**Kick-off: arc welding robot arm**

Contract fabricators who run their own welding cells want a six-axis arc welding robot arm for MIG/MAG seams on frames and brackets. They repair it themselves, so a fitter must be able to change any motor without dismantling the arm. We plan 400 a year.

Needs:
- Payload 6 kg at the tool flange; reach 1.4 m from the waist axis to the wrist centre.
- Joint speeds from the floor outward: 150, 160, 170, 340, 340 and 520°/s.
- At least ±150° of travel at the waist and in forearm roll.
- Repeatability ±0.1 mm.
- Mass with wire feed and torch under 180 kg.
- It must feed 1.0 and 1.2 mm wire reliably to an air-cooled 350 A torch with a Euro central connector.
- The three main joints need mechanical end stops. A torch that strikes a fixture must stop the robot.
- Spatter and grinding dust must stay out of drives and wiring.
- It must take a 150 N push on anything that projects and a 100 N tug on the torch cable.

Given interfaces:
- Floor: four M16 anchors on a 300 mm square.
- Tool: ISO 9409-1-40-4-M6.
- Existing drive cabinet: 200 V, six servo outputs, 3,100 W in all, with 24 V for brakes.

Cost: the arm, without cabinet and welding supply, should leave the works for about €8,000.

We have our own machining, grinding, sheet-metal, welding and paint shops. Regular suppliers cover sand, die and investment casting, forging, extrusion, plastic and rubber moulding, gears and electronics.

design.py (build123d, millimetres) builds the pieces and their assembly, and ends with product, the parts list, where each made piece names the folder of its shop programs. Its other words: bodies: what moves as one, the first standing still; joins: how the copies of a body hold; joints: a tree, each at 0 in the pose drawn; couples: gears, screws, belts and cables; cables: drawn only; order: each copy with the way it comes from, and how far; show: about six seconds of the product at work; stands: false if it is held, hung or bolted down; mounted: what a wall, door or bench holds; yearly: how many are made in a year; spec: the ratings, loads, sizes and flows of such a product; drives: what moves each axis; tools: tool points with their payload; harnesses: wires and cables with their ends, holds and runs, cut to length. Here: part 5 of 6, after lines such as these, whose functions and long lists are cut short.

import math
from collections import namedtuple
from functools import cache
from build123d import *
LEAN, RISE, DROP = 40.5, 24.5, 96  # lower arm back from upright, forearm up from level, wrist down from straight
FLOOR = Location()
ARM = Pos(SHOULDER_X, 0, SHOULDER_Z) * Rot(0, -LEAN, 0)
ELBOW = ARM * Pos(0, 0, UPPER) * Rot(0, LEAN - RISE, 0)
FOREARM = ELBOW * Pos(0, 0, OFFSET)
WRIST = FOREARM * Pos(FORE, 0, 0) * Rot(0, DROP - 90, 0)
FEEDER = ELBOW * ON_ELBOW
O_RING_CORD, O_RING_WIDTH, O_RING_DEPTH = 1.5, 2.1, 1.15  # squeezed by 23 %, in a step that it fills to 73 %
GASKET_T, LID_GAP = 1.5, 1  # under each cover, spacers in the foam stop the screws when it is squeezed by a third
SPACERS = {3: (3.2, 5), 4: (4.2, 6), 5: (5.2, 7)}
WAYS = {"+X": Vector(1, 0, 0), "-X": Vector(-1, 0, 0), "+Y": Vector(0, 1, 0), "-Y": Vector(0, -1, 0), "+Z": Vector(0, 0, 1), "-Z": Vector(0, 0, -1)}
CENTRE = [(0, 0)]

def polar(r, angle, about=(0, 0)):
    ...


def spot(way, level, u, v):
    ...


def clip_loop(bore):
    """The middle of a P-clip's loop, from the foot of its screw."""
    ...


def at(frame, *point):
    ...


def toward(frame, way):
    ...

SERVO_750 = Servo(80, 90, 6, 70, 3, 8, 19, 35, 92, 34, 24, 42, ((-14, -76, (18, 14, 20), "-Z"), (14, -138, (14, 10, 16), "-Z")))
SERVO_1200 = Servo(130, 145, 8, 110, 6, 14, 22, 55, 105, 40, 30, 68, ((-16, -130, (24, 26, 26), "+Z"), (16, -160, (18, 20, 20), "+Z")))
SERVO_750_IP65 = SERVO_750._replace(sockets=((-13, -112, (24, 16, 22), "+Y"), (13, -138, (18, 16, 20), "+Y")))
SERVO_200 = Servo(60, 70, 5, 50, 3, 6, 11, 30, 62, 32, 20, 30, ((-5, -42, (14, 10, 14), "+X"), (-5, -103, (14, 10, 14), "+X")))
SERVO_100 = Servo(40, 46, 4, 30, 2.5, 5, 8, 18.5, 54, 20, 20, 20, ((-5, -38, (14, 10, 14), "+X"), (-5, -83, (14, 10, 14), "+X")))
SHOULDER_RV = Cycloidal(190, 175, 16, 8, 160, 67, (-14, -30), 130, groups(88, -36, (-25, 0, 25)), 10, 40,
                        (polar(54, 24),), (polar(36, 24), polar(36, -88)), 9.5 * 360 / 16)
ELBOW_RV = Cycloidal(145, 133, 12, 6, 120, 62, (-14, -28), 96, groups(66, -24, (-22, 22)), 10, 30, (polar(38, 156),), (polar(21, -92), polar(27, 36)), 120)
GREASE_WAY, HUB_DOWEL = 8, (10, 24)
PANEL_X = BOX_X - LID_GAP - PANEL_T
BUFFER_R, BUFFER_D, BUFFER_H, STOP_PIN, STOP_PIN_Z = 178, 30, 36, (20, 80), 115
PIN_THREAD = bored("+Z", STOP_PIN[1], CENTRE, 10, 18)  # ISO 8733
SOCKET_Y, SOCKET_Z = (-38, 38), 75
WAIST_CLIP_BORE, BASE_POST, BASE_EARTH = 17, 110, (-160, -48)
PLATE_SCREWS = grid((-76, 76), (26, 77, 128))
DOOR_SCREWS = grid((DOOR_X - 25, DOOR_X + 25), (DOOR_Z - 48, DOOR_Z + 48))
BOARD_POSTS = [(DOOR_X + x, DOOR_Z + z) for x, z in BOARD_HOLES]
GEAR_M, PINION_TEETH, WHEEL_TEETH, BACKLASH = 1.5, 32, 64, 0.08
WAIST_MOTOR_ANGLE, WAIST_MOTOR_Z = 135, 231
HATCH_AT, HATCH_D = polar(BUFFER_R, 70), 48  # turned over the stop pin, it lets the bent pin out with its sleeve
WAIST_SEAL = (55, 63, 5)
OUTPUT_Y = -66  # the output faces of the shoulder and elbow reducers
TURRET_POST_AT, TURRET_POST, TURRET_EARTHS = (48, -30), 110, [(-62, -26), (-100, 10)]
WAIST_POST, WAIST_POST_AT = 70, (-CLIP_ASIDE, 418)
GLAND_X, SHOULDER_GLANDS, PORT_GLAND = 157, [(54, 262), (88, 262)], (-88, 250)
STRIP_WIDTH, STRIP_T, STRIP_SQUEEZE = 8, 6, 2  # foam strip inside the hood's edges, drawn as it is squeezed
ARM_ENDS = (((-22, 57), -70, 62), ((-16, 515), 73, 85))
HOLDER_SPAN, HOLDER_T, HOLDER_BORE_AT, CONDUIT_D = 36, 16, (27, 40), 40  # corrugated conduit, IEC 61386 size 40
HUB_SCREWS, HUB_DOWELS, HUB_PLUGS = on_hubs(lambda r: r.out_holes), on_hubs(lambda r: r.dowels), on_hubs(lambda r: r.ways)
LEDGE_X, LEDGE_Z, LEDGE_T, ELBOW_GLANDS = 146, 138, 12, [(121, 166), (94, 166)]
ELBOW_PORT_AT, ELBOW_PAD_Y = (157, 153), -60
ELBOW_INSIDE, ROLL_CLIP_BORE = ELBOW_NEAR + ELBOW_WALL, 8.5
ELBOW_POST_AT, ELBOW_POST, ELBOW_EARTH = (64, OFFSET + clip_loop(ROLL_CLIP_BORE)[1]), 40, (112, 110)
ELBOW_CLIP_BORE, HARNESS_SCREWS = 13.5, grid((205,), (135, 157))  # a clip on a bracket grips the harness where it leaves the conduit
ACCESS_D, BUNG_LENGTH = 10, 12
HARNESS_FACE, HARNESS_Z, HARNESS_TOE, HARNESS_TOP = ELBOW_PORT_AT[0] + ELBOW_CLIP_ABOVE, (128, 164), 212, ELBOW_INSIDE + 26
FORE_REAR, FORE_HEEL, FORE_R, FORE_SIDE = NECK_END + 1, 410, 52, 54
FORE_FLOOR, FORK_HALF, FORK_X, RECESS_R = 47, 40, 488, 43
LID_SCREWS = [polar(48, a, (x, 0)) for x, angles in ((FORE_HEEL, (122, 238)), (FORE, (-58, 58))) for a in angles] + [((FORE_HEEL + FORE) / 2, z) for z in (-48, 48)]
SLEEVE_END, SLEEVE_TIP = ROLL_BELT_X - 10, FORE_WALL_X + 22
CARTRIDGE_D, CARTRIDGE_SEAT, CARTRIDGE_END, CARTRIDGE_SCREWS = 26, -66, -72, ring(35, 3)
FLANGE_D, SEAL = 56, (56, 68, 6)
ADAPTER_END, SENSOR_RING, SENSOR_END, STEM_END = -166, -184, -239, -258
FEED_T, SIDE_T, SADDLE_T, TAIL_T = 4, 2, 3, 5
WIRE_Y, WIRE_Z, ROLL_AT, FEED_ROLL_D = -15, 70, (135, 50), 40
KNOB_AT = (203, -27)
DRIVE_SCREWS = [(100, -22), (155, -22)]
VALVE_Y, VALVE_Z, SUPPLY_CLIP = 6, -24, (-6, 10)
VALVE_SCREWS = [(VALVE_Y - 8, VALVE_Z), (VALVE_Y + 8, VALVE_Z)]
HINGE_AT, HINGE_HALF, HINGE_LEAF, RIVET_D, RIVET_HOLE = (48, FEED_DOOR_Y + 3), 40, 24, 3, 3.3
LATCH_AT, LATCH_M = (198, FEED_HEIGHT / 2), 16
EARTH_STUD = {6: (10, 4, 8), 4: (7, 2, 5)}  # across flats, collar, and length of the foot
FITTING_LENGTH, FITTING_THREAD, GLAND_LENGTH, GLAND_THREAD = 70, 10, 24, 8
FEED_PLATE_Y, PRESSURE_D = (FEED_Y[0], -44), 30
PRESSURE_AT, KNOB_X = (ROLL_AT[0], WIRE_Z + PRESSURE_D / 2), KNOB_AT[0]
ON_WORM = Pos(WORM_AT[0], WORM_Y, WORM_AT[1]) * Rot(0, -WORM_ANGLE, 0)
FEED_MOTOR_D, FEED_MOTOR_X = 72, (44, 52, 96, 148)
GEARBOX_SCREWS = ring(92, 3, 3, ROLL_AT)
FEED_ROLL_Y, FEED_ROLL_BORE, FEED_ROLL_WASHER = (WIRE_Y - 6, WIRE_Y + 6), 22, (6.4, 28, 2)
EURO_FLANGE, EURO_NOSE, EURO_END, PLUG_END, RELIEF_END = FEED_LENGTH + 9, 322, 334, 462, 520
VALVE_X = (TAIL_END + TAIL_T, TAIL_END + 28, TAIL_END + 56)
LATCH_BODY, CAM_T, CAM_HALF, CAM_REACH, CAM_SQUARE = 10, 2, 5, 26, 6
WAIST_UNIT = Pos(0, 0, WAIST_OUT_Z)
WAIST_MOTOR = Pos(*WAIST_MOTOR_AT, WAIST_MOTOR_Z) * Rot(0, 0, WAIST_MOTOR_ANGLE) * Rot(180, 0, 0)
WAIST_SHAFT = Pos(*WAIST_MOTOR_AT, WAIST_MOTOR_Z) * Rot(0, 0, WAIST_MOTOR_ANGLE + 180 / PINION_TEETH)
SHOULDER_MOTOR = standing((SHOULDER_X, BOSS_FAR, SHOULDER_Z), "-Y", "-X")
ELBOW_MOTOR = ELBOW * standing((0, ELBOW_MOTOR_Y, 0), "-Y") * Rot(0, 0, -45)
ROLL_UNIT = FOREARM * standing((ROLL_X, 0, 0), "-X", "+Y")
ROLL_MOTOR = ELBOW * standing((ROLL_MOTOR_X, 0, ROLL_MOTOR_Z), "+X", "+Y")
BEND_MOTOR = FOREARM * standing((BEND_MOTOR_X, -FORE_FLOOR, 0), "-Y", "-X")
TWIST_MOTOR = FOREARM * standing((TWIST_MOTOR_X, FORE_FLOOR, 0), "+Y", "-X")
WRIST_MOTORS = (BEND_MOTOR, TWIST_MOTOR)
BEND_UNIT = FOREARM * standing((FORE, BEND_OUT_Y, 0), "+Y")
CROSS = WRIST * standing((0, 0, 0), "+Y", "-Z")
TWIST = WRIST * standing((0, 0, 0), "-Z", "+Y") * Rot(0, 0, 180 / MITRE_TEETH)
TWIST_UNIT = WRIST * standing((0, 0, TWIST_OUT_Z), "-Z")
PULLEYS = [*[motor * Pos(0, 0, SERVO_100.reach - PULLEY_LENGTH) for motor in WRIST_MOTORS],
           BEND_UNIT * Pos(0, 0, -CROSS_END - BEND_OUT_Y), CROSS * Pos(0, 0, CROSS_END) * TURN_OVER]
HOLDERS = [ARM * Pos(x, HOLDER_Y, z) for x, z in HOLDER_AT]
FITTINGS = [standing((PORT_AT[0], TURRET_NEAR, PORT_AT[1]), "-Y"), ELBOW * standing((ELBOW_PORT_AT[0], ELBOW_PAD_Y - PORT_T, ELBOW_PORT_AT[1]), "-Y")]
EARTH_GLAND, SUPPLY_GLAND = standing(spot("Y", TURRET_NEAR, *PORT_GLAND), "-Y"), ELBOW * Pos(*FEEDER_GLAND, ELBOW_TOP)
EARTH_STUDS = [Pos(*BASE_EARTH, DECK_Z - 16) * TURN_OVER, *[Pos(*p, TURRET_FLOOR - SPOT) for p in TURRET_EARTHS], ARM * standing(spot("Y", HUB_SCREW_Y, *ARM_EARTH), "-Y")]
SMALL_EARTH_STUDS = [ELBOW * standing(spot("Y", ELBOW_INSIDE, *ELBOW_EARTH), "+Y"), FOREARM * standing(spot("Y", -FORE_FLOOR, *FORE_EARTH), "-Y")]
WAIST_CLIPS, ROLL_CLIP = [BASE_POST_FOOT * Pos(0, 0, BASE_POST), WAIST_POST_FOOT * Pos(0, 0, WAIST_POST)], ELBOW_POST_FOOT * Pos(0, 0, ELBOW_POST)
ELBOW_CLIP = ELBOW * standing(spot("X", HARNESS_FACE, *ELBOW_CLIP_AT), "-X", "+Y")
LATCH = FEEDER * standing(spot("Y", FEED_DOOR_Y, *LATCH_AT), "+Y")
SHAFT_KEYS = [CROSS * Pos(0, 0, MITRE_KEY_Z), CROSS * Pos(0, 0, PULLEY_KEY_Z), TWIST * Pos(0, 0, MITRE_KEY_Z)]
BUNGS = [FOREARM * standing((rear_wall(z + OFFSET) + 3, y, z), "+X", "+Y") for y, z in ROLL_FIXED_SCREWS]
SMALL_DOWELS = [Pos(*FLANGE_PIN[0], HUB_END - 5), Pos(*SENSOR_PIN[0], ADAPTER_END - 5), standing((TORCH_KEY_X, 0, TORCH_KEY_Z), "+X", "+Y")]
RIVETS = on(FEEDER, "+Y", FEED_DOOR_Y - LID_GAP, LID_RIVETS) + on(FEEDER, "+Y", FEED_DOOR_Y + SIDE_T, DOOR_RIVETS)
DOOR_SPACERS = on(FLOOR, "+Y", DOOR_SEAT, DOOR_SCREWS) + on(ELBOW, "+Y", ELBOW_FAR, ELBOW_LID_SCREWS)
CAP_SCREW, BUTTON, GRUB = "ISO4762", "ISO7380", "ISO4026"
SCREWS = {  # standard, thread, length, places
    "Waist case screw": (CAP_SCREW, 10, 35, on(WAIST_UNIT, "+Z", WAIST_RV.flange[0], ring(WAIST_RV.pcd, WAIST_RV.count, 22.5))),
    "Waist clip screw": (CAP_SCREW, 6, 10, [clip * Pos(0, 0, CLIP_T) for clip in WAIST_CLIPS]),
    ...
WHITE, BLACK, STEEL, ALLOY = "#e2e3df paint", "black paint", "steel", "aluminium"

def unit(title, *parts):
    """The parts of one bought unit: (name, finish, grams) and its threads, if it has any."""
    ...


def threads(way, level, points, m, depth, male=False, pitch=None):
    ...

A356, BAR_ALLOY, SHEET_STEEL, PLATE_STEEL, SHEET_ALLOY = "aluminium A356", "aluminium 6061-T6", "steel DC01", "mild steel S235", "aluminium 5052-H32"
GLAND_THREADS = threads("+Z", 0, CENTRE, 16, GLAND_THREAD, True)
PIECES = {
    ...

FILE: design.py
    **{name: {"bought": "shaft lip seal {}x{}x{}".format(*size), "material": "rubber NBR", "finish": "black rubber", "grams": grams}
       for name, size, grams in (("Flange lip seal", SEAL, 12), ("Waist lip seal", WAIST_SEAL, 8))},
    **{name: {"bought": f"self-adhesive closed-cell foam strip {STRIP_WIDTH}x{STRIP_T}, {length} long", "material": "foam", "finish": "black rubber", "grams": grams}
       for name, length, grams in (("Sill strip", 850, 6), ("Foot strip", 200, 1.5))},
    **{f"{name} O-ring": {"bought": f"ORING {bore}x{O_RING_CORD}", "material": "rubber NBR"}
       for name, bore in (("Waist motor", SERVO_750.pilot), ("Shoulder case", SHOULDER_RV.body), ("Shoulder motor", SERVO_1200.pilot), ("Elbow case", ELBOW_RV.body),
                          ("Elbow motor", SERVO_750_IP65.pilot))},
    **{name: piece for name, m, grams in (("Cover spacer", 3, 0.1), ("Door spacer", 4, 0.1), ("Connector spacer", 5, 0.15))
       for piece in unit("spacer ring {}x{}x{}".format(*SPACERS[m], LID_GAP), (name, "stainless steel", grams)).values()},
    **unit("hardened washer ISO 7092 M10, 300 HV", ("Hub washer", "blackened steel", 2)),
    **unit("large washer ISO 7093 M4", ("Generator washer", "zinc steel", 0.8)),
    "Feed roll washer": {"bought": "insulating washer 6.4x28x2", "material": "PA6-GF30", "finish": "black plastic", "grams": 1.5},
    "Inlet liner": {"bought": "PTFE wire liner 4.7x2", "material": "PTFE", "finish": "white plastic", "grams": 3.8},
    "Access bung": {"bought": f"rubber blanking plug for a {ACCESS_D} mm hole", "material": "rubber NBR", "finish": "#e2e3df rubber", "grams": 1},
    "Hatch plug": {"bought": f"flanged rubber blanking plug for a {HATCH_D} mm hole", "material": "rubber NBR", "finish": "#c9ced2 rubber", "grams": 16},
    "Terminal boot": {"bought": "insulating boot for an M8 stud", "material": "rubber NBR", "finish": "black rubber", "grams": 2},
    **unit("unhardened steel pull dowel {}x{} with M10 extraction thread, to ISO 8733".format(*STOP_PIN), ("Waist stop pin", STEEL, 186, threads(*PIN_THREAD[:5]))),
    **unit("hardened diamond locating pin {}x{}".format(*HUB_DOWEL), ("Hub diamond pin", STEEL, 12)),
    "Small dowel": {"bought": "ISO2338 4x10"},
    "Turret dowel": {"bought": "ISO2338 8x20"},
    **unit("hardened diamond locating pin 8x20", ("Turret diamond pin", STEEL, 6)),
    "Flange dowel": {"bought": "ISO2338 6x12"},
    "Board standoff": {"bought": "STANDOFF M3x8"},
    "Inlet washer": {"bought": "ISO7089 M10", "finish": "brass"},
    "Inlet nut": {"bought": "ISO4035 M10", "finish": "brass"},
    "Waist buffer": {"bought": "polyurethane spring sleeve 19.5x30x36, 90 Shore A", "material": "TPU", "finish": "#e3d9a8 rubber", "grams": 17},
    **unit("heavy-duty polyamide bulkhead socket with two levers, size 10B, 42 crimp contacts 250 V 10 A and a leading earth contact", ("Base socket", "grey plastic", 130)),
    **{name: piece for name, m, length, grams in (("Base cable post", 6, BASE_POST, 75), ("Waist cable post", 6, WAIST_POST, 48), ("Turret cable post", 6, TURRET_POST, 75), ("Elbow cable post", 5, ELBOW_POST, 22))
       for piece in unit(f"hexagon spacer M{m}x{length}, male end", (name, "zinc steel", grams, threads("+Z", 0, CENTRE, m, m, True) + threads("+Z", length, CENTRE, m, 2 * m))).values()},
    **unit("earthing stud M6 with nut", ("Earth stud", "zinc steel", 9, threads("+Z", 0, CENTRE, 6, EARTH_STUD[6][2], True))),
    **unit("earthing stud M4 with nut", ("Small earth stud", "zinc steel", 3, threads("+Z", 0, CENTRE, 4, EARTH_STUD[4][2], True))),
    **unit("rubber-lined P-clip 17 mm", ("Waist cable clip", "zinc steel", 9)),
    **unit(f"rubber-lined P-clip {ELBOW_CLIP_BORE} mm", ("Elbow cable clip", "zinc steel", 7)),
    **unit("rubber-lined P-clip 13 mm", ("Lead clip", "zinc steel", 6)),
    **unit("rubber-lined P-clip 8.5 mm", ("Roll cable clip", "zinc steel", 4)),
    **unit("polyamide fitting for corrugated conduit 40 mm outside, M36x1.5", ("Conduit fitting", "black plastic", 35, threads("+Z", 0, CENTRE, 36, FITTING_THREAD, True))),
    **unit("polyamide cable gland M16x1.5, 6 to 10 mm", ("Motor gland", "black plastic", 7, GLAND_THREADS)),
    **unit("polyamide cable gland M16x1.5, 4 to 8 mm", ("Encoder gland", "black plastic", 7, GLAND_THREADS)),
    **unit("polyamide cable gland M16x1.5, 2 to 6 mm", ("Small gland", "black plastic", 7, GLAND_THREADS)),
    **unit("aluminium offset hinge 80x48 for a 2 mm door on a 1 mm gasket", ("Hinge fixed leaf", ALLOY, 14), ("Hinge moving leaf", ALLOY, 11)),
    "Hinge rivet": {"bought": f"RIVET {RIVET_D}x{2 * SIDE_T}", "material": SHEET_ALLOY, "finish": ALLOY},
    **unit("quarter-turn wing latch M16x1.5 with spring detent", ("Latch housing", "black plastic", 4, threads("+Z", 0, CENTRE, LATCH_M, LATCH_BODY, True)),
           ("Latch wing", "black plastic", 5, threads("-Z", -LATCH_BODY - CAM_T, CENTRE, 4, LATCH_BODY))),
    **unit("polyamide lock nut M16x1.5", ("Latch nut", "black plastic", 1, threads("+Z", 5, CENTRE, LATCH_M, 5))),
    **unit(f"cranked cam {CAM_REACH} long for a quarter-turn latch", ("Latch cam", "zinc steel", 5)),
    "Feeder grommet": {"bought": "grommet 32x38x4", "material": "rubber NBR", "finish": "black rubber", "grams": 4},

    **unit("torch shock sensor with normally closed switch 24 V", ("Shock sensor base", "#4a4d50 paint", 200), ("Shock sensor housing", ALLOY, 300),
           ("Shock sensor plunger", "blackened steel", 110, threads("-Z", STEM_END, CENTRE, 8, 17)), ("Shock sensor spring pack", STEEL, 60), ("Shock sensor switch", "#55565a plastic", 25)),
    **unit("air-cooled robot MIG torch 350 A, 35 degree neck", ("Torch body", "black plastic", 260), ("Torch sleeve", "black rubber", 150), ("Torch neck", "black plastic", 210),
           ("Contact tip", "brass", 60), ("Gas nozzle", "chrome", 50)),
    **unit("Euro central plug of the torch cable", ("Torch plug", "#2b2d2f plastic", 280, threads("-X", EURO_NOSE, [(WIRE_Y, WIRE_Z)], 33, EURO_END - EURO_NOSE, pitch=2))),
    **unit("insulated Euro central socket 500 A, M8 stud with spring washer and nut", ("Euro socket", "black plastic", 320, threads("+X", EURO_END, [(WIRE_Y, WIRE_Z)], 33, EURO_END - EURO_NOSE, True, 2))),
    **unit("insulating two-roll wire drive plate of glass-filled polyamide, with threaded inserts and a sprung pressure arm",
           ("Feed plate", "#e2e3df plastic", 290, [*threads("-Z", FEED_T, DRIVE_SCREWS, 6, 12), *threads("-Y", FEED_PLATE_Y[0], GEARBOX_SCREWS, 5, 12), *threads("+Z", 140, [KNOB_AT], 6, 14, True)]),
           ("Pressure arm", ALLOY, 60), ("Pressure roll", STEEL, 45), ("Pressure knob", "#3a3a3c plastic", 40, threads("+Z", 146, [KNOB_AT], 6, 20))),
    **unit("worm gear motor 24 V 80 W, 175 rpm", ("Feed gearbox", "#c9c4bf paint", 800), ("Feed motor", BLACK, 1300),
           ("Feed shaft", STEEL, 65, threads("+Y", FEED_ROLL_Y[1] - 0.2, [ROLL_AT], 6, 11.8))),
    **unit("V-groove feed roll 40x12 for 1.0 and 1.2 mm wire, on an insulating hub", ("Feed roll", STEEL, 80), ("Feed roll hub", "black plastic", 7)),
    **unit("gas solenoid valve 24 V 5 W", ("Gas valve body", "brass", 190, threads("-X", VALVE_X[0], VALVE_SCREWS, 4, 8)), ("Gas valve coil", "black plastic", 80)),
    **unit("insulated stud terminal M8 for two lugs, 400 A, raised between barriers, with spring washer and nut", ("Terminal block", "#d8405a plastic", 55), ("Terminal stud", "blackened steel", 20)),
    **{name: {"bought": f"{standard} M{m}x{length}", "finish": "stainless steel" if standard == BUTTON else "blackened steel", "lock": "thread lock, medium strength"}
       for name, (standard, m, length, _) in SCREWS.items()},
}

# ---------------------------------------------------------------- bodies and joints
PAIRS = ("Base socket", "Waist cable clip", "Small earth stud", "Waist main bearing", "Waist cycloid disc", "Shoulder main bearing", "Shoulder cycloid disc", "Stop pad",
         "Turret cover side", "Conduit fitting", "Motor gland", "Encoder gland", "Small gland", "Conduit holder", "Elbow stop pad", "Elbow main bearing",
         "Elbow cycloid disc", "Motor plate", "Cover gasket", "Forearm cover", "Mitre gear", "Insulating bar")
COUNT = {**{name: len(entry[3]) for name, entry in SCREWS.items()}, **dict.fromkeys(PAIRS, 2), "Board standoff": len(BOARD_POSTS), "Pulley": len(PULLEYS),
         "Cover spacer": 2 * len(LID_SCREWS), "Hub washer": len(HUB_SCREWS), "Hub diamond pin": len(HUB_DOWELS), "Access bung": len(BUNGS), "Small dowel": len(SMALL_DOWELS),
         "Door spacer": len(DOOR_SPACERS), "Connector spacer": len(PLATE_SCREWS), "Shaft key": len(SHAFT_KEYS), "Hinge rivet": len(RIVETS)}
BATTERY_SPACERS, ELBOW_SPACERS = ("Door spacer", 1, len(DOOR_SCREWS)), ("Door spacer", len(DOOR_SCREWS) + 1, len(DOOR_SPACERS))


def copies(*names):
    """Every copy of each piece. A name with its number is that copy, and (name, first, last) is a run of them."""
    runs = [name if isinstance(name, tuple) else (name, 1, COUNT.get(name, 1)) for name in names]
    return [name if name[-1].isdigit() or name[0] == "@" else f"{name}-{k}" for name, first, last in runs for k in range(first, last + 1)]


def motor(joint, k=1, parts=("stator", "brake", "encoder")):
    return [f"{joint} motor {part}-{k}" for part in parts]


def whole(name):
    """All parts of the bought unit that this piece belongs to."""
    return [other for other, piece in PIECES.items() if piece.get("bought") == PIECES[name]["bought"]]


def shaft_bearings(part, first):
    return [f"Shaft bearing {part} ring-{k}" for k in (first, first + 1)]


BODIES = {
    "base": copies("Base"),
    "turret": copies("Waist reducer carrier", "Waist cycloid disc", "Disc", "Disc screw", "Rim plug", "Turret dowel", "Turret diamond pin", "Turret", "Turret screw", "Cable tube", "Tube screw",
                     "Waist lip seal", "Waist grease plug", "Turret cable post", "Waist cable post", "Waist cable clip-2", "Waist clip screw-2", ("Earth stud", 2, 3),
                     *motor("Waist"), "Waist motor screw", "Waist motor O-ring", "Shoulder reducer case", "Shoulder main bearing", "Shoulder case screw", *motor("Shoulder"),
                     "Shoulder motor screw", "Shoulder case O-ring", "Shoulder motor O-ring", "Rear stop", "Front stop", "Stop pad", "Stop screw", "Turret port plate",
                     "Turret port screw", "Turret cover", "Turret cover side", "Sill strip", "Foot strip", "Turret cover screw", "Conduit fitting-1", "Motor gland-1",
                     "Encoder gland-1", "Small gland-1", "Hatch plug", "Waist motor oil seal", "Shoulder motor oil seal", "Vent plug-1"),
    "centre gear": copies("Waist reducer input", "Centre gear"),
    "waist rotor": copies("Waist motor rotor", "Waist pinion", "Pinion set screw"),
    "lower arm": copies("Lower arm", "Shoulder reducer carrier", "Shoulder cycloid disc", "Elbow reducer carrier", "Elbow cycloid disc", "Hub screw", "Hub washer", "Hub diamond pin",
                        "Hub grease plug", "Conduit holder", "Holder screw", "Holder locating screw", "Elbow stop pad", "Earth stud-4"),
    "shoulder rotor": copies("Shoulder motor rotor", "Shoulder input gear", "Input gear set screw-1"),
    "upper arm": copies("Elbow housing", "Elbow reducer case", "Elbow main bearing", "Elbow case screw", *motor("Elbow"), "Elbow motor screw", "Elbow blanking plug", "Access bung",
                        "Elbow case O-ring", "Elbow motor O-ring", "Elbow cover", "Elbow cover screw", "Motor gland-2", "Encoder gland-2", "Small earth stud-1",
                        "Elbow motor oil seal", "Vent plug-2", "Elbow gasket", ELBOW_SPACERS, "Harness bracket", "Harness bracket screw", "Elbow cable clip", "Elbow clip screw",
                        "Elbow port plate", "Elbow port screw", "Elbow cable post", "Roll cable clip", "Roll clip screw", "Conduit fitting-2", "Small gland-2", "Roll neck",
                        "Neck screw", "Roll circular spline", "Roll crossed roller bearing", "Roll case screw", "Roll motor mount", "Mount screw", *motor("Roll"), "Roll motor screw",
                        "Roll belt", "Feeder bracket", "Saddle screw", "Insulating bar", "Bar screw", "Feeder frame", "Frame screw", "Feeder grommet", "Feeder side plate",
                        "Side plate screw", "Feeder lid", "Lid screw", "Feeder tail", "Tail screw", "Wire inlet", "Inlet washer", "Inlet nut", "Inlet liner", "Feed plate",
                        "Feed gearbox", "Feed motor", "Pressure arm", "Pressure knob", "Feed drive screw", "Gearbox screw", "Euro socket", "Euro socket screw", "Torch plug",
                        *whole("Gas valve body"), "Valve screw", *whole("Terminal block"), "Terminal screw", "Terminal boot", "Lead clip", "Lead clip screw",
                        "Hinge fixed leaf", ("Hinge rivet", 1, 2), "Feeder gasket"),
    "feeder door": copies("Feeder door", "Hinge moving leaf", ("Hinge rivet", 3, 4), "Latch housing", "Latch nut"),
    "door latch": copies("Latch wing", "Latch cam", "Latch screw"),
    "elbow rotor": copies("Elbow motor rotor", "Elbow input gear", "Input gear set screw-2"),
    "feed roll": copies("Feed shaft", "Feed roll", "Feed roll hub", "Feed roll washer", "Feed roll screw"),
    "pressure roll": copies("Pressure roll"),
    "roll input": copies("Roll wave generator", "Roll pulley", "Roll pulley set screw"),
    "roll rotor": copies("Roll motor rotor", "Roll motor pulley", "Pulley set screw-5"),
    "forearm": copies("Forearm", "Roll flexspline", "Roll output screw", "Cable sleeve", "Small earth stud-2", "Motor plate", "Motor plate screw", *motor("Wrist", 1), *motor("Wrist", 2),
                      "Wrist motor screw", "Bend belt", "Twist belt", "Bend circular spline", "Bend crossed roller bearing", "Bend case screw", "Trunnion", "Trunnion screw",
                      "Support bearing inner ring", *shaft_bearings("outer", 1), "Cover gasket", "Cover spacer", "Forearm cover", "Forearm cover screw"),
    "bend input": copies("Bend wave generator", "Pulley-3", "Pulley set screw-3"),
    "bend rotor": copies("Wrist motor rotor-1", "Pulley-1", "Pulley set screw-1"),
    "wrist": copies("Wrist body", "Bend flexspline", "Bend output screw", "Support bearing outer ring", "Bevel sleeve", "Bevel sleeve screw", *shaft_bearings("outer", 3),
                    "Twist circular spline", "Twist crossed roller bearing", "Twist case screw", "Seal cap", "Seal cap screw", "Flange lip seal", "Wrist grease plug"),
    "twist shaft": copies("Twist shaft", "Twist wave generator", "Generator washer", "Generator screw", "Mitre gear-2", "Mitre set screw-2", "Shaft key-3", *shaft_bearings("inner", 3)),
    "cross shaft": copies("Cross shaft", "Mitre gear-1", "Mitre set screw-1", "Pulley-4", "Pulley set screw-4", ("Shaft key", 1, 2), *shaft_bearings("inner", 1)),
    "twist rotor": copies("Wrist motor rotor-2", "Pulley-2", "Pulley set screw-2"),
    "flange": copies("Flange hub", "Twist flexspline", "Flange hub screw", "Tool flange", "Flange screw", "Flange dowel", "Small dowel", "Sensor adapter", "Adapter screw",
                     *whole("Shock sensor base"), "Sensor screw", "Torch bracket", "Bracket screw", "Clamp cap", "Clamp screw", *whole("Torch body")),
}


def hinge(name, on_body, moves, frame, way="+Z", travel=None, point=(0, 0, 0)):
    return {"name": name, "type": "hinge", "on": on_body, "moves": moves, "at": at(frame, *point), "axis": toward(frame, way), **({"range": travel} if travel else {})}


def shaft(name, on_body, frame, way="+Z", point=(0, 0, 0)):
    return hinge(name, on_body, name, frame, way, None, point)


WAIST_RANGE, SHOULDER_RANGE, ELBOW_RANGE, ROLL_RANGE, BEND_RANGE, TWIST_RANGE = (-170, 170), (-90, 155), (-85, 145), (-180, 180), (-140, 140), (-360, 360)


def from_pose(limits, drawn=0):
    return [limit - drawn for limit in limits]


JOINTS = [
    hinge("waist", "base", "turret", WAIST_UNIT, "+Z", from_pose(WAIST_RANGE)),
    hinge("shoulder", "turret", "lower arm", ARM, "+Y", from_pose(SHOULDER_RANGE, -LEAN), (0, OUTPUT_Y, 0)),
    hinge("elbow", "lower arm", "upper arm", ELBOW, "-Y", from_pose(ELBOW_RANGE, RISE - LEAN), (0, OUTPUT_Y, 0)),
    hinge("roll", "upper arm", "forearm", FOREARM, "+X", from_pose(ROLL_RANGE), (FORE_REAR, 0, 0)),
    hinge("bend", "forearm", "wrist", WRIST, "+Y", from_pose(BEND_RANGE, DROP)),
    hinge("twist", "wrist", "flange", TWIST_UNIT, "+Z", from_pose(TWIST_RANGE)),
    shaft("centre gear", "turret", WAIST_UNIT), shaft("waist rotor", "turret", WAIST_SHAFT),
    shaft("shoulder rotor", "turret", SHOULDER_MOTOR), shaft("elbow rotor", "upper arm", ELBOW_MOTOR),
    shaft("roll input", "upper arm", ROLL_UNIT, "-Z"), shaft("roll rotor", "upper arm", ROLL_MOTOR),
    shaft("bend input", "forearm", BEND_UNIT, "-Z"), shaft("bend rotor", "forearm", BEND_MOTOR),
    shaft("twist shaft", "wrist", TWIST, point=(0, 0, -CARTRIDGE_SEAT)), shaft("cross shaft", "wrist", CROSS, point=(0, 0, FORK_HALF)), shaft("twist rotor", "forearm", TWIST_MOTOR),
    shaft("feed roll", "upper arm", FEEDER, "+Y", spot("Y", WIRE_Y, *ROLL_AT)), shaft("pressure roll", "upper arm", FEEDER, "+Y", spot("Y", WIRE_Y, *PRESSURE_AT)),
    {**hinge("feeder door", "upper arm", "feeder door", FEEDER, "+Z", [0, 180], (*HINGE_AT, LATCH_AT[1])), "after": {"door latch": 90}, "holds_by": copies("Latch cam", "Feeder lid")},
    {**hinge("door latch", "feeder door", "door latch", LATCH, "+Z", [0, 90]), "holds_by": copies("Latch wing", "Latch housing")},
]


def couple(follows, drive, follower, driver, **how):
    return {"follows": follows, "drive": drive, "between": copies(follower, driver), **how}


COUPLES = [
    couple("centre gear", "waist", "Waist reducer input", "Waist reducer carrier", ratio=59, unit=True),
    couple("waist rotor", "centre gear", "Waist pinion", "Centre gear", ratio=-WHEEL_TEETH / PINION_TEETH),
    couple("shoulder rotor", "shoulder", "Shoulder input gear", "Shoulder reducer carrier", ratio=-121, unit=True),
    couple("elbow rotor", "elbow", "Elbow input gear", "Elbow reducer carrier", ratio=-105, unit=True),
    couple("roll input", "roll", "Roll wave generator", "Roll flexspline", ratio=-50, unit=True),
    couple("roll rotor", "roll input", "Roll motor pulley", "Roll pulley", belt="Roll belt-1"),
    couple("bend input", "bend", "Bend wave generator", "Bend flexspline", ratio=80, unit=True),
    couple("bend rotor", "bend input", "Pulley-1", "Pulley-3", belt="Bend belt-1"),
    couple("twist shaft", "twist", "Twist wave generator", "Twist flexspline", ratio=-50, unit=True),
    couple("cross shaft", "twist shaft", "Mitre gear-1", "Mitre gear-2", ratio=-1),
    couple("twist rotor", "cross shaft", "Pulley-2", "Pulley-4", belt="Twist belt-1"),
    couple("pressure roll", "feed roll", "Pressure roll", "Feed roll", friction=True),
]


def drive(joint, name, k, rated, peak, speed, **more):
    return {"joint": joint, "by": motor(name, k, ("stator", "rotor")), "rated": rated, "peak": peak, "speed": speed, "brake": True, **more}


# Rated torque is the motor's times the ratio times about 0.7 to 0.8, and the peak three times that; each is less where the reducer bears less.
# The roll's hollow reducer takes 0.55 of the 1.02 N m at its shaft for its own seals and bearings.
DRIVES = [
    drive("waist", "Waist", 1, 220, 660, 150), drive("shoulder", "Shoulder", 1, 560, 1500, 160), drive("elbow", "Elbow", 1, 170, 410, 170),
    drive("roll", "Roll", 1, 18, 54, 340), drive("bend", "Wrist", 1, 18, 43, 340), drive("twist", "Wrist", 2, 7, 18, 520, **{"with": "bend"}),
    {"joint": "feed roll", "by": copies("Feed motor", "Feed shaft"), "rated": 3, "peak": 6, "speed": 1050},
]

JOINS = [
    *[[post, "Battery door-1", "press"] for post in copies("Board standoff")],  # self-clinching
    ["Centre gear-1", "Waist reducer input-1", "press"],  # the key carries the torque
    *[[dowel, "Disc-1", "press"] for dowel in copies("Turret dowel", "Turret diamond pin")],  # all dowels are m6 in H7 and only tapped in
    ["Stop pad-1", "Rear stop-1", "glue"], ["Stop pad-2", "Front stop-1", "glue"],
    ["Waist stop pin-1", "Base-1", "press"], ["Waist buffer-1", "Waist stop pin-1", "press"], ["Waist lip seal-1", "Turret-1", "press"],
    *[[side, "Turret cover-1", "weld"] for side in copies("Turret cover side")], *[[strip, "Turret cover-1", "glue"] for strip in copies("Sill strip", "Foot strip")],
    *[[dowel, "Lower arm-1", "press"] for dowel in copies("Hub diamond pin")], *[[pad, "Lower arm-1", "glue"] for pad in copies("Elbow stop pad")],
    *[[bung, "Elbow housing-1", "press"] for bung in copies("Access bung")],
    *[[dowel, holder, "press"] for dowel, holder in zip(copies("Small dowel"), copies("Flange hub", "Sensor adapter", "Torch bracket"))],
    ["Feeder gasket-1", "Feeder lid-1", "glue"],
    ["Inlet liner-1", "Wire inlet-1", "press"], ["Terminal boot-1", "Terminal stud-1", "press"],
    ["Cable sleeve-1", "Forearm-1", "press"], ["Hatch plug-1", "Disc-1", "press"],
    *[[key, holder, "press"] for key, holder in zip(copies("Shaft key"), copies("Cross shaft", "Cross shaft", "Twist shaft"))],
    ["Support bearing outer ring-1", "Wrist body-1", "press"],
    *[[ring_copy, seat_copy, "press"] for part, first, seat_copy in (("outer", 1, "Trunnion-1"), ("inner", 1, "Cross shaft-1"), ("outer", 3, "Bevel sleeve-1"), ("inner", 3, "Twist shaft-1"))
      for ring_copy in shaft_bearings(part, first)],
    ["Flange lip seal-1", "Seal cap-1", "press"], ["Flange dowel-1", "Tool flange-1", "press"],
    ["Torch body-1", "Torch bracket-1", "clamp"], ["Torch body-1", "Clamp cap-1", "clamp"],
]


# ---------------------------------------------------------------- order of assembly
def put(frame, way, travel, *names):
    return {"put": copies(*names), "from": toward(frame, way), "travel": travel}


def move(frame, way, travel):
    return [v * travel for v in toward(frame, way)]


def first(*names):
    return {"put": copies(*names)}


def fasten(name, start=1, end=None, travel=0):
    """The screws of one name, each from its own side."""
    _, _, length, places = SCREWS[name]
    ways = {}
    for k in range(start, (end or len(places)) + 1):
        ways.setdefault(tuple(toward(places[k - 1], "+Z")), []).append(f"{name}-{k}")
    return [{"put": names, "from": list(way), "travel": travel or length + 10} for way, names in ways.items()]


def group(name, *steps):
    return {"group": name, "steps": list(steps)}


def bearing(k):
    return [f"Shaft bearing {part} ring-{k}" for part in ("inner", "outer")]


def dowelled(name, dowel, way):
    """A piece beyond the twist reducer takes its dowel on the bench, so that no press force passes the crossed rollers."""
    return group(f"{name} with dowel", first(name), put(WRIST, way, 30, dowel))


def wrist_motor(name, k):
    """A motor with its plate and its pulley."""
    frame = WRIST_MOTORS[k - 1]
    return group(name, first(f"Motor plate-{k}"), put(frame, "-Z", 30, *motor("Wrist", k, SERVO_PARTS)), *fasten("Wrist motor screw", 4 * k - 3, 4 * k, 110),
                 put(frame, "+Z", 25, f"Pulley-{k}"), *fasten("Pulley set screw", k, k))


def hub_screws(start, end):
    return [put(FLOOR, "-Y", 100, ("Hub washer", start, end)), *fasten("Hub screw", start, end, 110)]


def geared_motor(joint, k):
    """A motor with its reducer's input gear."""
    return group(f"{joint} motor", first(*whole(f"{joint} motor stator")), put(FLOOR, "-Y", 50, f"{joint} input gear"), *fasten("Input gear set screw", k, k))


SERVO_PARTS = ("stator", "rotor", "brake", "encoder")
LOW_MOUTH, HIGH_MOUTH = (spot("Y", 0, *polar(1, angle)) for _, angle, _ in ARM_ENDS)
# The disc's two faces and the arm's hub faces are laid in liquid gasket and the reducers and mitre gears are greased through their ways; the steps leave this out
ORDER = [
    first("Base"), put(FLOOR, "+Z", 60, "Waist stop pin"), put(FLOOR, "+Z", 50, "Waist buffer"), put(FLOOR, "-Z", 140, "Earth stud-1"), put(FLOOR, "-X", 360, "Base cable post"),
    put(FLOOR, "+Z", 100, *whole("Waist reducer case")), *fasten("Waist case screw", travel=70),
    put(FLOOR, "+Z", 70, "Disc"), *fasten("Disc screw", travel=60), *fasten("Rim plug"), put(FLOOR, "+Z", 20, "Hatch plug"),
    put(FLOOR, "+Z", 40, "Centre gear"), put(FLOOR, "+Z", 20, "Turret dowel", "Turret diamond pin"),
    group("turret", first("Turret"), put(FLOOR, "-Z", 15, "Waist lip seal")),
    put(FLOOR, "+Z", 30, "@turret"), *fasten("Turret screw"), put(FLOOR, "+Z", 300, "Cable tube"), *fasten("Tube screw"), *fasten("Waist grease plug"),
    put(FLOOR, "+Z", 200, "Turret cable post", ("Earth stud", 2, 3)), put(FLOOR, "+Z", 200, "Waist motor O-ring"),
    group("waist motor", first(*whole("Waist motor stator")), put(FLOOR, "-Z", 40, "Waist pinion"), *fasten("Pinion set screw")),
    put(FLOOR, "+Z", 200, "@waist motor"), *fasten("Waist motor screw", travel=170), put(FLOOR, "-X", 100, "Waist cable post"),
    put(FLOOR, "-Y", 130, "Shoulder case O-ring"), put(FLOOR, "-Y", 130, *whole("Shoulder reducer case")[:-1]), *fasten("Shoulder case screw", travel=50),
    put(FLOOR, "+Y", 130, "Shoulder motor O-ring"), geared_motor("Shoulder", 1), put(FLOOR, "+Y", 130, "@Shoulder motor"), *fasten("Shoulder motor screw", travel=200),
    *fasten("Vent plug", 1, 1),
    put(FLOOR, "-Y", 130, "Rear stop", "Front stop"), *fasten("Stop screw"), put(FLOOR, "-Y", 40, "Stop pad"),
    put(FLOOR, "-Y", 30, "Turret port plate"), *fasten("Turret port screw"), put(FLOOR, "-Y", 30, "Conduit fitting-1", "Small gland-1"),
    put(FLOOR, "+X", 70, "Motor gland-1", "Encoder gland-1"),
    group("lower arm", first("Lower arm"), put(FLOOR, "+Y", 20, "Hub diamond pin"), put(FLOOR, "+Y", 30, "Elbow stop pad"),
          {"put": ["Conduit holder-1"], "path": [[0, 1, 0], move(ARM, LOW_MOUTH, 28), [0, -3, 0], move(ARM, LOW_MOUTH, 200)]},
          {"put": ["Conduit holder-2"], "path": [[0, 1, 0], move(ARM, (-1, 0, 1), 34), [0, -3, 0], move(ARM, HIGH_MOUTH, 200)]},
          *fasten("Holder locating screw"), *fasten("Hub grease plug", travel=90), put(FLOOR, "-Y", 90, "Earth stud-4")),
    put(FLOOR, "-Y", 150, "@lower arm"), *hub_screws(1, len(SHOULDER_RV.out_holes)),
    group("elbow", first("Elbow housing"), put(FLOOR, "-Y", 40, "Elbow case O-ring"), put(FLOOR, "+Y", 50, "Elbow motor O-ring"),
          put(FLOOR, "-Y", 110, *whole("Elbow reducer case")[:-1]), *fasten("Elbow case screw", travel=50),
          geared_motor("Elbow", 2), put(FLOOR, "+Y", 110, "@Elbow motor"), *fasten("Elbow motor screw", travel=160), *fasten("Elbow blanking plug"),
          *fasten("Vent plug", 2, 2, 50), put(FLOOR, "+Y", 20, "Motor gland-2", "Encoder gland-2"),
          put(FLOOR, "-Y", 30, "Elbow port plate"), *fasten("Elbow port screw"), put(FLOOR, "-Y", 30, "Conduit fitting-2"), put(ELBOW, "+Z", 30, "Small gland-2"),
          put(ELBOW, "+X", 30, "Roll neck"), *fasten("Neck screw", travel=70)),
    put(FLOOR, "+Y", 150, "@elbow"), *hub_screws(len(SHOULDER_RV.out_holes) + 1, len(HUB_SCREWS)),
    group("forearm", first("Forearm"), put(FOREARM, "-X", 130, "Cable sleeve"), put(FOREARM, "-Y", 20, "Small earth stud-2"),
          group("wrist body", first("Wrist body"), *fasten("Wrist grease plug")), put(WRIST, "-Z", 120, "@wrist body"),
          put(FOREARM, "-Y", 50, *whole("Bend flexspline")), *fasten("Bend case screw"), *fasten("Bend output screw", travel=90),
          # No press force passes the balls: the outer bearing goes on its shaft by the inner ring, and is backed by its flange while the sleeve
          # or the trunnion goes over it; the inner bearing is pushed home by a flat punch on both rings.
          group("twist shaft", first("Twist shaft"), put(TWIST, "-Z", 70, *bearing(4)), put(TWIST, "-Z", 70, "Bevel sleeve"), put(TWIST, "-Z", 25, *bearing(3)),
                put(TWIST, "+X", 10, "Shaft key-3"), put(TWIST, "-Z", 20, "Mitre gear-2"), *fasten("Mitre set screw", 2, 2)),
          put(WRIST, "-Z", 120, "@twist shaft"), *fasten("Bevel sleeve screw", travel=60),
          put(FOREARM, "+Y", 40, *whole("Support bearing inner ring")),
          group("cross shaft", first("Cross shaft"), put(CROSS, "+Z", 25, *bearing(2)), put(CROSS, "-Z", 50, "Trunnion"), put(CROSS, "-Z", 25, *bearing(1)),
                put(CROSS, "+X", 10, ("Shaft key", 1, 2)), put(CROSS, "-Z", 20, "Mitre gear-1"), *fasten("Mitre set screw", 1, 1), put(CROSS, "+Z", 20, "Pulley-4"), *fasten("Pulley set screw", 4, 4)),
          put(FOREARM, "+Y", 60, "@cross shaft"), *fasten("Trunnion screw"),
          put(WRIST, "-Z", 40, "Twist wave generator"), put(WRIST, "-Z", 30, "Generator washer"), *fasten("Generator screw", travel=35),
          put(WRIST, "-Z", 50, *whole("Twist flexspline")[:-1]), *fasten("Twist case screw", travel=35),
          dowelled("Flange hub", "Small dowel-1", "-Z"), put(WRIST, "-Z", 20, "@Flange hub with dowel"), *fasten("Flange hub screw", travel=30),
          group("seal cap", first("Seal cap"), put(WRIST, "+Z", 15, "Flange lip seal")), put(WRIST, "-Z", 25, "@seal cap"), *fasten("Seal cap screw", travel=30),
          dowelled("Tool flange", "Flange dowel", "-Z"), put(WRIST, "-Z", 20, "@Tool flange with dowel"), *fasten("Flange screw", travel=35),
          put(FOREARM, "-Y", 20, "Pulley-3"), *fasten("Pulley set screw", 3, 3),
          put(FOREARM, "-X", 120, *whole("Roll flexspline")), *fasten("Roll output screw", travel=100)),
    put(FOREARM, "+X", 130, "@forearm"), *fasten("Roll case screw", travel=330), put(FOREARM, "-X", 40, "Access bung"),
    {"put": ["Roll pulley-1"], "path": [move(FOREARM, "-X", 32), [0, 120, 0]]}, *fasten("Roll pulley set screw", travel=80),
    put(FLOOR, "+Y", 110, "Elbow cable post", "Small earth stud-1"),
    group("roll motor", first("Roll motor mount"), put(ROLL_MOTOR, "-Z", 40, *motor("Roll", 1, SERVO_PARTS)), *fasten("Roll motor screw", travel=125),
          put(ROLL_MOTOR, "+Z", 25, "Roll motor pulley"), *fasten("Pulley set screw", 5, 5)),
    put(FLOOR, "+Y", 120, "@roll motor"), *fasten("Mount screw", travel=120),
    {"put": ["Roll belt-1"], "in_place": "wound"},  # an endless belt, slipped over its pulleys while the motor is slack
    put(ELBOW, "+Z", 20, "Feeder bracket"), *fasten("Saddle screw", travel=80),
    group("feeder", first("Feeder frame"), put(FEEDER, "-Z", 15, "Feeder grommet"), put(FEEDER, "-Z", 20, "Insulating bar"), *fasten("Frame screw", travel=140),
          put(FEEDER, "-Y", 100, *whole("Feed plate")), *fasten("Feed drive screw", travel=40),
          put(FEEDER, "-Y", 70, *whole("Feed motor")), *fasten("Gearbox screw", travel=90), put(FEEDER, "+Y", 60, *whole("Feed roll")), put(FEEDER, "+Y", 50, "Feed roll washer"),
          *fasten("Feed roll screw", travel=50),
          put(FEEDER, "+X", 100, "Euro socket"), *fasten("Euro socket screw", travel=80), put(FEEDER, "-X", 25, "Wire inlet"), put(FEEDER, "+X", 15, "Inlet washer"),
          put(FEEDER, "+X", 15, "Inlet nut"), put(FEEDER, "-X", 130, "Inlet liner"), put(FEEDER, "+Z", 130, "Feeder side plate"), *fasten("Side plate screw"),
          group("tail", first("Feeder tail"), put(FEEDER, "+X", 30, *whole("Gas valve body")), *fasten("Valve screw"), put(FEEDER, "-Y", 20, *whole("Terminal block")),
                *fasten("Terminal screw"), put(FEEDER, "-X", 20, "Lead clip"), *fasten("Lead clip screw")),
          put(FEEDER, "-X", 40, "@tail"), *fasten("Tail screw")),
    put(FEEDER, "+Z", 60, "@feeder"), *fasten("Bar screw"),
    dowelled("Sensor adapter", "Small dowel-2", "-Z"), put(WRIST, "-Z", 20, "@Sensor adapter with dowel"), *fasten("Adapter screw"),
    put(WRIST, "-Z", 20, *whole("Shock sensor base")), *fasten("Sensor screw"),
    dowelled("Torch bracket", "Small dowel-3", "+X"), put(WRIST, "-Z", 20, "@Torch bracket with dowel"), *fasten("Bracket screw"),
    put(WRIST, "+X", 40, *whole("Torch body")), put(WRIST, "+X", 30, "Clamp cap"), *fasten("Clamp screw"), put(FEEDER, "+X", 30, "Torch plug"),
    # The harnesses are laid here, while base, turret, elbow, forearm and feeder are still open; then their clamps are closed.
    put(FLOOR, "-X", 240, "Waist cable clip"), *fasten("Waist clip screw", travel=240), put(FLOOR, "+Y", 70, "Roll cable clip"), *fasten("Roll clip screw", travel=70),
    *fasten("Holder screw"), put(FEEDER, "-Y", 20, "Terminal boot"),
    group("harness clamp", first("Harness bracket"), put(ELBOW, "-X", 30, "Elbow cable clip"), *fasten("Elbow clip screw")),
    put(FLOOR, "+Y", 110, "@harness clamp"), *fasten("Harness bracket screw", travel=110),
    group("feeder lid", first("Feeder lid"), put(FEEDER, "+Y", 15, "Feeder gasket"), put(FEEDER, "+Y", 15, "Feeder door"), put(FEEDER, "+Y", 15, *whole("Hinge fixed leaf")), put(FEEDER, "+Y", 15, "Hinge rivet"),
          put(FEEDER, "+Y", 25, *whole("Latch housing")), put(FEEDER, "-Y", 20, "Latch nut"), put(FEEDER, "-Y", 15, "Latch cam"), *fasten("Latch screw")),
    {"put": ["@feeder lid"], "path": [move(FEEDER, "+Z", 40), move(FEEDER, "+Y", 110)]}, *fasten("Lid screw"),
    group("connector panel", first("Connector plate"), put(FLOOR, "-X", 30, "Base socket"), *fasten("Socket screw")),
    put(FLOOR, "-X", 30, "Connector gasket"), put(FLOOR, "-X", 30, "Connector spacer"), put(FLOOR, "-X", 40, "@connector panel"), *fasten("Connector plate screw"),
    group("battery door", first("Battery door"), put(FLOOR, "+Y", 15, "Board standoff"), put(FLOOR, "-Y", 15, "Battery board"), *fasten("Board screw")),
    put(FLOOR, "+Y", 30, "Battery gasket"), put(FLOOR, "+Y", 30, BATTERY_SPACERS), put(FLOOR, "+Y", 50, "@battery door"), *fasten("Door screw"),
    wrist_motor("bend motor", 1), put(FOREARM, "-Y", 120, "@bend motor"), wrist_motor("twist motor", 2), put(FOREARM, "+Y", 120, "@twist motor"), *fasten("Motor plate screw"),
    {"put": ["Bend belt-1", "Twist belt-1"], "in_place": "wound"},  # likewise slipped on
    *[put(FOREARM, way, 30, (name, k * count + 1, (k + 1) * count))
      for name, count in (("Cover gasket", 1), ("Cover spacer", len(LID_SCREWS)), ("Forearm cover", 1)) for k, way in enumerate(("-Y", "+Y"))],
    *fasten("Forearm cover screw"),
    put(FLOOR, "+Y", 30, "Elbow gasket"), put(FLOOR, "+Y", 30, ELBOW_SPACERS), put(FLOOR, "+Y", 30, "Elbow cover"), *fasten("Elbow cover screw"),
    group("hood", first("Turret cover"), put(FLOOR, "-Y", 15, "Turret cover side-1"), put(FLOOR, "+Y", 15, "Turret cover side-2"), put(FLOOR, "-Z", 200, "Sill strip"),
          put(FLOOR, "-Z", 15, "Foot strip")),
    put(FLOOR, (-1, 0, 0.6), 300, "@hood"), *fasten("Turret cover screw"),
]


# ---------------------------------------------------------------- wiring
# The controller and the welding supply stand in cabinets of their own. Their stop circuit cuts the 200 V, the brakes' 24 V and the arc.
#   Rail                source                              load and its cable
#   200 V, 6 A at most  one servo drive for each axis       U, V, W and PE from the power socket to each motor; J1 4.2 A, J2 6 A, J3 4.2 A, J4 1.6 A, J5 and J6 1 A
#   24 V, 3 A           one brake output for each axis      a pair from the power socket to each brake
#   5 V, 0.6 A          each drive's encoder port           a screened supply pair and a screened RS-485 pair from the signal socket to each encoder; each screen has its pin
#   3.6 V, 0.3 mA       the cell on the battery board       a pair to each encoder
#   24 V, 4 A           the welding supply's feeder outputs a pair each from the power socket to the feed motor and to the gas valve
#   24 V, 10 mA         a stop input of the controller      a twisted pair from the signal socket, by the Euro socket and the torch cable, to the shock sensor's closed contact
#   arc, 350 A at 60 %  the welding supply, on the stud     welding lead to the Euro socket, then the torch cable; it heats as a steady 270 A does
#   earth               the power socket's leading contact  from stud to stud: base, turret, lower arm, elbow and forearm; the covers are screwed to bare lands
def end(piece, by, frame, point, way, **more):
    return {"on": copies(piece)[0], "by": by, "at": at(frame, *point), "out": toward(frame, way), **more}


def hold(frame, point, way, **how):
    return {**how, "at": at(frame, *point), "along": toward(frame, way)}


def motor_plug(name, k, frame, s, socket, by):
    x, z, size, way = s.sockets[socket]
    mouth = Vector(x, (s.side + size[1]) / 2, z) + WAYS[way] * size["XYZ".index(way[1])] / 2
    part = "encoder" if socket else "stator" if -z < s.stator else "brake"
    return end(f"{name} motor {part}-{k}", by, frame, mouth, way, row=toward(frame, "+Z" if way[1] == "X" else "+X"), keyed="by its size and the length of its branch",
               fitted_in_place=name in ("Shoulder", "Elbow"))


def earth_lug(piece, place, m, way):
    return end(piece, f"ring M{m}", place, (0, 0, EARTH_STUD[m][1]), way, row=toward(place, "+Z"))


def plug_pair(harness, name, by, body, frame, point, way):
    """Both halves of an inline pair: that of the arm's harness, whose cable leaves against this way, and that of the other."""
    half = {"by": by, "body": body, "at": at(frame, *point), "keyed": "by its size and the length of its branch"}
    return {**half, "out": toward(frame, -WAYS[way]), "mates": f"{harness}.{name}"}, {**half, "out": toward(frame, way), "mates": f"Arm.{name}"}


def led(frame, *points):
    return [at(frame, *point) for point in points]


def covered(cover, *via):
    return {"via": list(via), "cover": cover}


def gland(piece, place):
    return hold(place, (0, 0, 12), "+Z", by=piece)


Axis6 = namedtuple("Axis6", "motor copy place servo power_plug encoder_plug wire amps brake_amps")
AXES = {
    "J1": Axis6("Waist", 1, WAIST_MOTOR, SERVO_750, "Mini-Fit 2x3", "Micro-Fit 2x4", "AWG18", 4.2, 0.5),
    "J2": Axis6("Shoulder", 1, SHOULDER_MOTOR, SERVO_1200, "M17 6", "M12 8", "AWG16", 6, 0.8),
    "J3": Axis6("Elbow", 1, ELBOW_MOTOR, SERVO_750_IP65, "M12 power 6", "M12 8", "AWG18", 4.2, 0.5),
    "J4": Axis6("Roll", 1, ROLL_MOTOR, SERVO_200, "Micro-Fit 2x3", "Micro-Fit 2x4", "AWG22", 1.6, 0.3),
    **{f"J{k + 4}": Axis6("Wrist", k, frame, SERVO_100, "Micro-Fit 2x3", "Micro-Fit 2x4", "AWG24", 1, 0.3) for k, frame in enumerate(WRIST_MOTORS, 1)},
}
MOTOR_ENDS = {f"{name} {part}": motor_plug(*axis[:4], socket, axis[4 + socket]) for name, axis in AXES.items() for socket, part in enumerate(("motor", "encoder"))}
# The motors outside the castings have sheathed leads of their own, and the wrist has its own harness.
INLINE = {
    "J2 power": plug_pair("J2 motor lead", "J2 power", "Mini-Fit 2x3", "turret", FLOOR, (75, *SHOULDER_GLANDS[0]), "+X"),
    "J2 signal": plug_pair("J2 encoder lead", "J2 signal", "Micro-Fit 2x4", "turret", FLOOR, (75, *SHOULDER_GLANDS[1]), "+X"),
    "J3 power": plug_pair("J3 motor lead", "J3 power", "Mini-Fit 2x3", "upper arm", ELBOW, (ELBOW_GLANDS[0][0], 16, ELBOW_GLANDS[0][1]), "+Y"),
    "J3 signal": plug_pair("J3 encoder lead", "J3 signal", "Micro-Fit 2x4", "upper arm", ELBOW, (ELBOW_GLANDS[1][0], 16, ELBOW_GLANDS[1][1]), "+Y"),
    "wrist power": plug_pair("Wrist", "wrist power", "Micro-Fit 2x7", "upper arm", ELBOW, (100, -30, 150), "-X"),
    "wrist signal": plug_pair("Wrist", "wrist signal", "Micro-Fit 2x8", "upper arm", ELBOW, (100, -30, 128), "-X"),
}
FLEX, EARTH = "PTFE flex", "PTFE flex green-yellow"  # fine-stranded wire for torsion


def motor_cores(name):
    """Net, gauge, colour and amps of each wire to a motor, in the order of its pins."""
    axis = AXES[name]
    phases = [(f"{name} {net}", axis.wire, colour, axis.amps) for net, colour in (("U", "red"), ("V", "white"), ("W", "black"))]
    brake = [(f"{name} BRAKE{pole}", "AWG22" if axis.amps > 2 else "AWG24", colour, axis.brake_amps) for pole, colour in (("+", "yellow"), ("-", "grey"))]
    return [*phases, (f"{name} PE", axis.wire, "green-yellow", 0), *brake]


def encoder_cores(name):
    """Net, colour and amps: the supply with its screen, the data with theirs, and the battery."""
    cores = (("5V", "red", 0.1), ("0V", "black", 0.1), ("SUPPLY SCREEN", "bare", 0), ("DATA+", "white", 0.02), ("DATA-", "violet", 0.02), ("DATA SCREEN", "bare", 0))
    return [*[(f"{name} {net}", colour, amps) for net, colour, amps in cores], (f"BAT{name[1]}", "orange", 0.001), ("GND", "pink", 0.001)]


def axis_wiring(name, sources, targets):
    """The wires and the two screened pairs of an axis. Sources (power, signal, battery) and targets (power, signal) are each an end and its first pin."""
    (power, p), (signal, s), (battery, b) = sources
    (motor_end, m), (encoder_end, e) = targets
    cores = encoder_cores(name)
    wires = [[net, f"{power}.{p + k}", f"{motor_end}.{m + k}", f"{gauge} {FLEX} {colour}", amps] for k, (net, gauge, colour, amps) in enumerate(motor_cores(name))]
    wires += [[net, f"{battery}.{b + k}", f"{encoder_end}.{e + 6 + k}", f"AWG26 {FLEX} {colour}", amps] for k, (net, colour, amps) in enumerate(cores[6:])]
    pairs = [{"kind": "1x2x0.2 screened twisted pair robot cable", "d": 2.9, "from": signal, "to": encoder_end,
              "cores": [[net, str(s + k), str(e + k), colour, amps] for k, (net, colour, amps) in enumerate(cores) if k // 3 == pair]} for pair in (0, 1)]
    return wires, pairs


WIRES = [["FEED+", "power.37", "feed motor.1", f"AWG20 {FLEX} red", 3.5], ["FEED-", "power.38", "feed motor.2", f"AWG20 {FLEX} black", 3.5],
         ["GAS+", "power.39", "gas valve.1", f"AWG24 {FLEX} orange", 0.2], ["GAS-", "power.40", "gas valve.2", f"AWG24 {FLEX} grey", 0.2],
         *[["PE", a, b, f"1.5 mm2 {EARTH}", 0] for a, b in (("power.PE", "base earth.1"), ("base earth.1", "turret earth.1"), ("turret earth.1", "elbow earth.1"))],
         ["PE", "elbow earth.1", "wrist power.13", f"AWG18 {EARTH}", 0]]
CABLES = [{"kind": "1x2x0.14 twisted pair robot cable", "d": 2.4, "from": "signal", "to": "sensor", "cores": [["SHOCK A", "37", "1", "white", 0.01], ["SHOCK B", "38", "2", "brown", 0.01]]}]
WRIST_WIRES, WRIST_CABLES = [["PE", "wrist power.13", "forearm earth.1", f"AWG18 {EARTH}", 0]], []
for k, name in enumerate(AXES):
    at_motor = targets = ((f"{name} motor", 1), (f"{name} encoder", 1))
    if f"{name} power" in INLINE:
        targets = ((f"{name} power", 1), (f"{name} signal", 1))
    if AXES[name].motor == "Wrist":
        targets = power, signal = ("wrist power", 6 * AXES[name].copy - 5), ("wrist signal", 8 * AXES[name].copy - 7)
        wires, pairs = axis_wiring(name, (power, signal, (signal[0], signal[1] + 6)), at_motor)
        WRIST_WIRES, WRIST_CABLES = WRIST_WIRES + wires, WRIST_CABLES + pairs
    wires, pairs = axis_wiring(name, (("power", 6 * k + 1), ("signal", 6 * k + 1), ("battery", 2 * k + 1)), targets)
    WIRES, CABLES = WIRES + wires, CABLES + pairs

ENDS = {
    **{name: end(f"Base socket-{k}", "heavy-duty 42", FLOOR, (PANEL_X + 12, y, SOCKET_Z), "+X", drawn=f"Base socket-{k}", amps=10, keyed="coding pins")
       for k, (name, y) in enumerate(zip(("power", "signal"), SOCKET_Y), 1)},
    "battery": {"board": "Battery board-1", "ref": "J1"},
    **{name: plug for name, plug in MOTOR_ENDS.items() if name[:2] in ("J1", "J4")},
    **{name: halves[0] for name, halves in INLINE.items()},
    "feed motor": end("Feed motor", "spade 6.3", FEEDER * ON_WORM, (FEED_MOTOR_X[0], -24, 0), "-X"),
    "gas valve": end("Gas valve coil", "spade 6.3", FEEDER, (VALVE_X[2], VALVE_Y, VALVE_Z), "+X", row=[0, 1, 0], pitch=14),
    "base earth": earth_lug("Earth stud-1", EARTH_STUDS[0], 6, "+X"),
    "turret earth": earth_lug("Earth stud-2", EARTH_STUDS[1], 6, (1, 0.3, 0)),
    "elbow earth": earth_lug("Small earth stud-1", SMALL_EARTH_STUDS[0], 4, (0.5, -1, 0)),
    "sensor": end("Euro socket", "spade 2.8", FEEDER, (252, WIRE_Y - 14, WIRE_Z - 6), "-X"),
}
HOLDS = {
    **{name: hold(place, clip_loop(WAIST_CLIP_BORE), "+X", by=f"Waist cable clip-{k}") for k, (name, place) in enumerate(zip(("base", "waist"), WAIST_CLIPS), 1)},
    "turret": hold(FLOOR, (TURRET_POST_AT[0] - 11, TURRET_POST_AT[1], WAIST_MOTOR_Z + 90), "+Z", tie="Turret cable post-1"),
    "feeder gland": gland("Small gland-2", SUPPLY_GLAND),
    **{name: hold(place, (0, 0, FITTING_LENGTH - 3), "+Z", by=f"Conduit fitting-{k}") for k, (name, place) in enumerate(zip(("turret port", "elbow port"), FITTINGS), 1)},
    **{name: hold(place, (*HOLDER_BORE_AT, 0), "+Z", by=f"Conduit holder-{k}") for k, (name, place) in enumerate(zip(("arm low", "arm high"), HOLDERS), 1)},
    "elbow": hold(ELBOW_CLIP, clip_loop(ELBOW_CLIP_BORE), "+X", by="Elbow cable clip-1"),
    "fan": hold(ELBOW, (ELBOW_PORT_AT[0], HARNESS_TOP + 10, ELBOW_PORT_AT[1]), "+Y"),
    "feeder fan": hold(SUPPLY_GLAND, (0, 0, GLAND_LENGTH + 8), "+Z"),
}
CONDUIT = "conduit 30"  # 40 outside
RUNS = [
    # The leads to the sockets and the battery are long enough for their plates to be laid aside.
    *[covered("ties", name, 268, [-155, 45 * side, 78], [-90, 68 * side, 72], [-40, 42 * side, 46], [-10, 10 * side, 42], "base") for name, side in (("power", -1), ("signal", 1))],
    covered("ties", "battery", 260, [-175, 20, 70], [-115, -10, 60], [-50, 0, 44], [-12, 0, 40], "base"), ["base earth", 215, [-110, -30, 95], [-60, -15, 56], [-18, -5, 42], "base"],
    ["base", 348, [0, 0, 165], [0, 0, 300], "waist"],  # straight and a little loose, to twist with the waist
    covered("ties", "waist", 215, [0, 15, 460], [-2, 60, 440], [-6, 74, 380], "J1 motor"), covered("ties", "waist", 185, [-5, 15, 462], [-20, 65, 455], [-29, 92, 420], "J1 encoder"),
    covered("ties", "waist", 210, [8, -10, 462], [28, -32, 440], [37, -30, 380], "turret"),
    covered("ties", "turret", 145, [32, -15, 280], [30, 35, 264], "J2 power"), covered("ties", "turret", 180, [28, -10, 285], [25, 65, 268], "J2 signal"),
    ["turret", 150, [20, -30, 270], [-20, -22, 240], "turret earth"],
    covered("ties", "waist", 438, [-15, -10, 460], [-55, -25, 440], [-118, 0, 345], [-123, 0, 270], "turret port"),
    covered(CONDUIT, "turret port", 655, [-112, -162, 241], [-63, -196, 232], [14, -205, 228], [98, -195, 252], [162, -160, 320], [178, -135, 398], [150, -118, 462], "arm low"),
    covered(CONDUIT, "arm low", 305, "arm high"),
    covered(CONDUIT, "arm high", 452, [-188, -118, 815], [-220, -130, 895], [-198, -160, 990], [-134, -172, 1050], "elbow port"),
    ["elbow port", 106, "elbow"], ["elbow", 17, "fan"], ["fan", 60, "wrist power"], ["fan", 65, "wrist signal"], ["fan", 75, *led(ELBOW, (138, -14, 132)), "elbow earth"],
    ["fan", 80, *led(ELBOW, (146, -2, 162), (134, -20, 168)), "J3 power"], ["fan", 125, *led(ELBOW, (143, 4, 152), (126, -12, 156), (108, -28, 166)), "J3 signal"],
    covered("ties", "fan", 140, *led(ELBOW, (180, 10, 150), (200, 25, 135), (192, 36, 112)), "J4 motor"), covered("ties", "fan", 135, *led(ELBOW, (150, 15, 138), (128, 40, 120)), "J4 encoder"),
    # The feeder's wires pass their gland as one round trunk in glue-lined heat-shrink, and part above it.
    covered("shrink", "fan", 130, *led(ELBOW, (180, 0, 160), (228, -14, 165)), "feeder gland"), covered("shrink", "feeder gland", 20, "feeder fan"),
    covered("sleeve", "feeder fan", 275, [-35, -45, 1160], [-55, -72, 1175], [-91, -74, 1202], [-143, -125, 1237], "feed motor"),
    covered("sleeve", "feeder fan", 345, *led(ELBOW, (232, -14, 228), (190, -14, 204), (100, -14, 199), (50, -10, 185)), "gas valve"),
    covered("sleeve", "feeder fan", 105, *led(FEEDER, (236, -22, 0), (228, -30, 40)), "sensor"),
]
WRIST_ENDS = {
    **{name: halves[1] for name, halves in INLINE.items() if name.startswith("wrist")},
    **{name: plug for name, plug in MOTOR_ENDS.items() if name[:2] in ("J5", "J6")},
    "forearm earth": earth_lug("Small earth stud-2", SMALL_EARTH_STUDS[1], 4, (-0.3, -1, 0)),
}
WRIST_HOLDS = {"elbow": hold(ROLL_CLIP, clip_loop(ROLL_CLIP_BORE), "+X", by="Roll cable clip-1"), "forearm": hold(FOREARM, (SLEEVE_TIP - 9, 0, -7), "+X", tie="Cable sleeve-1")}
WRIST_RUNS = [
    ["wrist power", 110, *led(ELBOW, (60, -28, 125), (42, -15, 115)), "elbow"], ["wrist signal", 135, *led(ELBOW, (65, -32, 112), (42, -24, 92), (28, -8, 106)), "elbow"],
    ["elbow", 298, *led(FOREARM, (SLEEVE_END, 0, 0), (FORE_REAR, 0, -2)), "forearm"],  # left loose, to twist with the forearm
    ["forearm", 110, *led(FOREARM, (374, -1, -9), (396, -5, -24), (425, -9, -27)), "J5 motor"],
    ["forearm", 110, *led(FOREARM, (374, 3, -9), (396, 15, -24), (425, 32, -26)), "J5 encoder"],
    ["forearm", 85, *led(FOREARM, (376, 5, 10)), "J6 motor"], ["forearm", 90, *led(FOREARM, (376, -22, 12)), "J6 encoder"],
    ["forearm", 95, *led(FOREARM, (376, -20, -5), (392, -48, 5)), "forearm earth"],
]
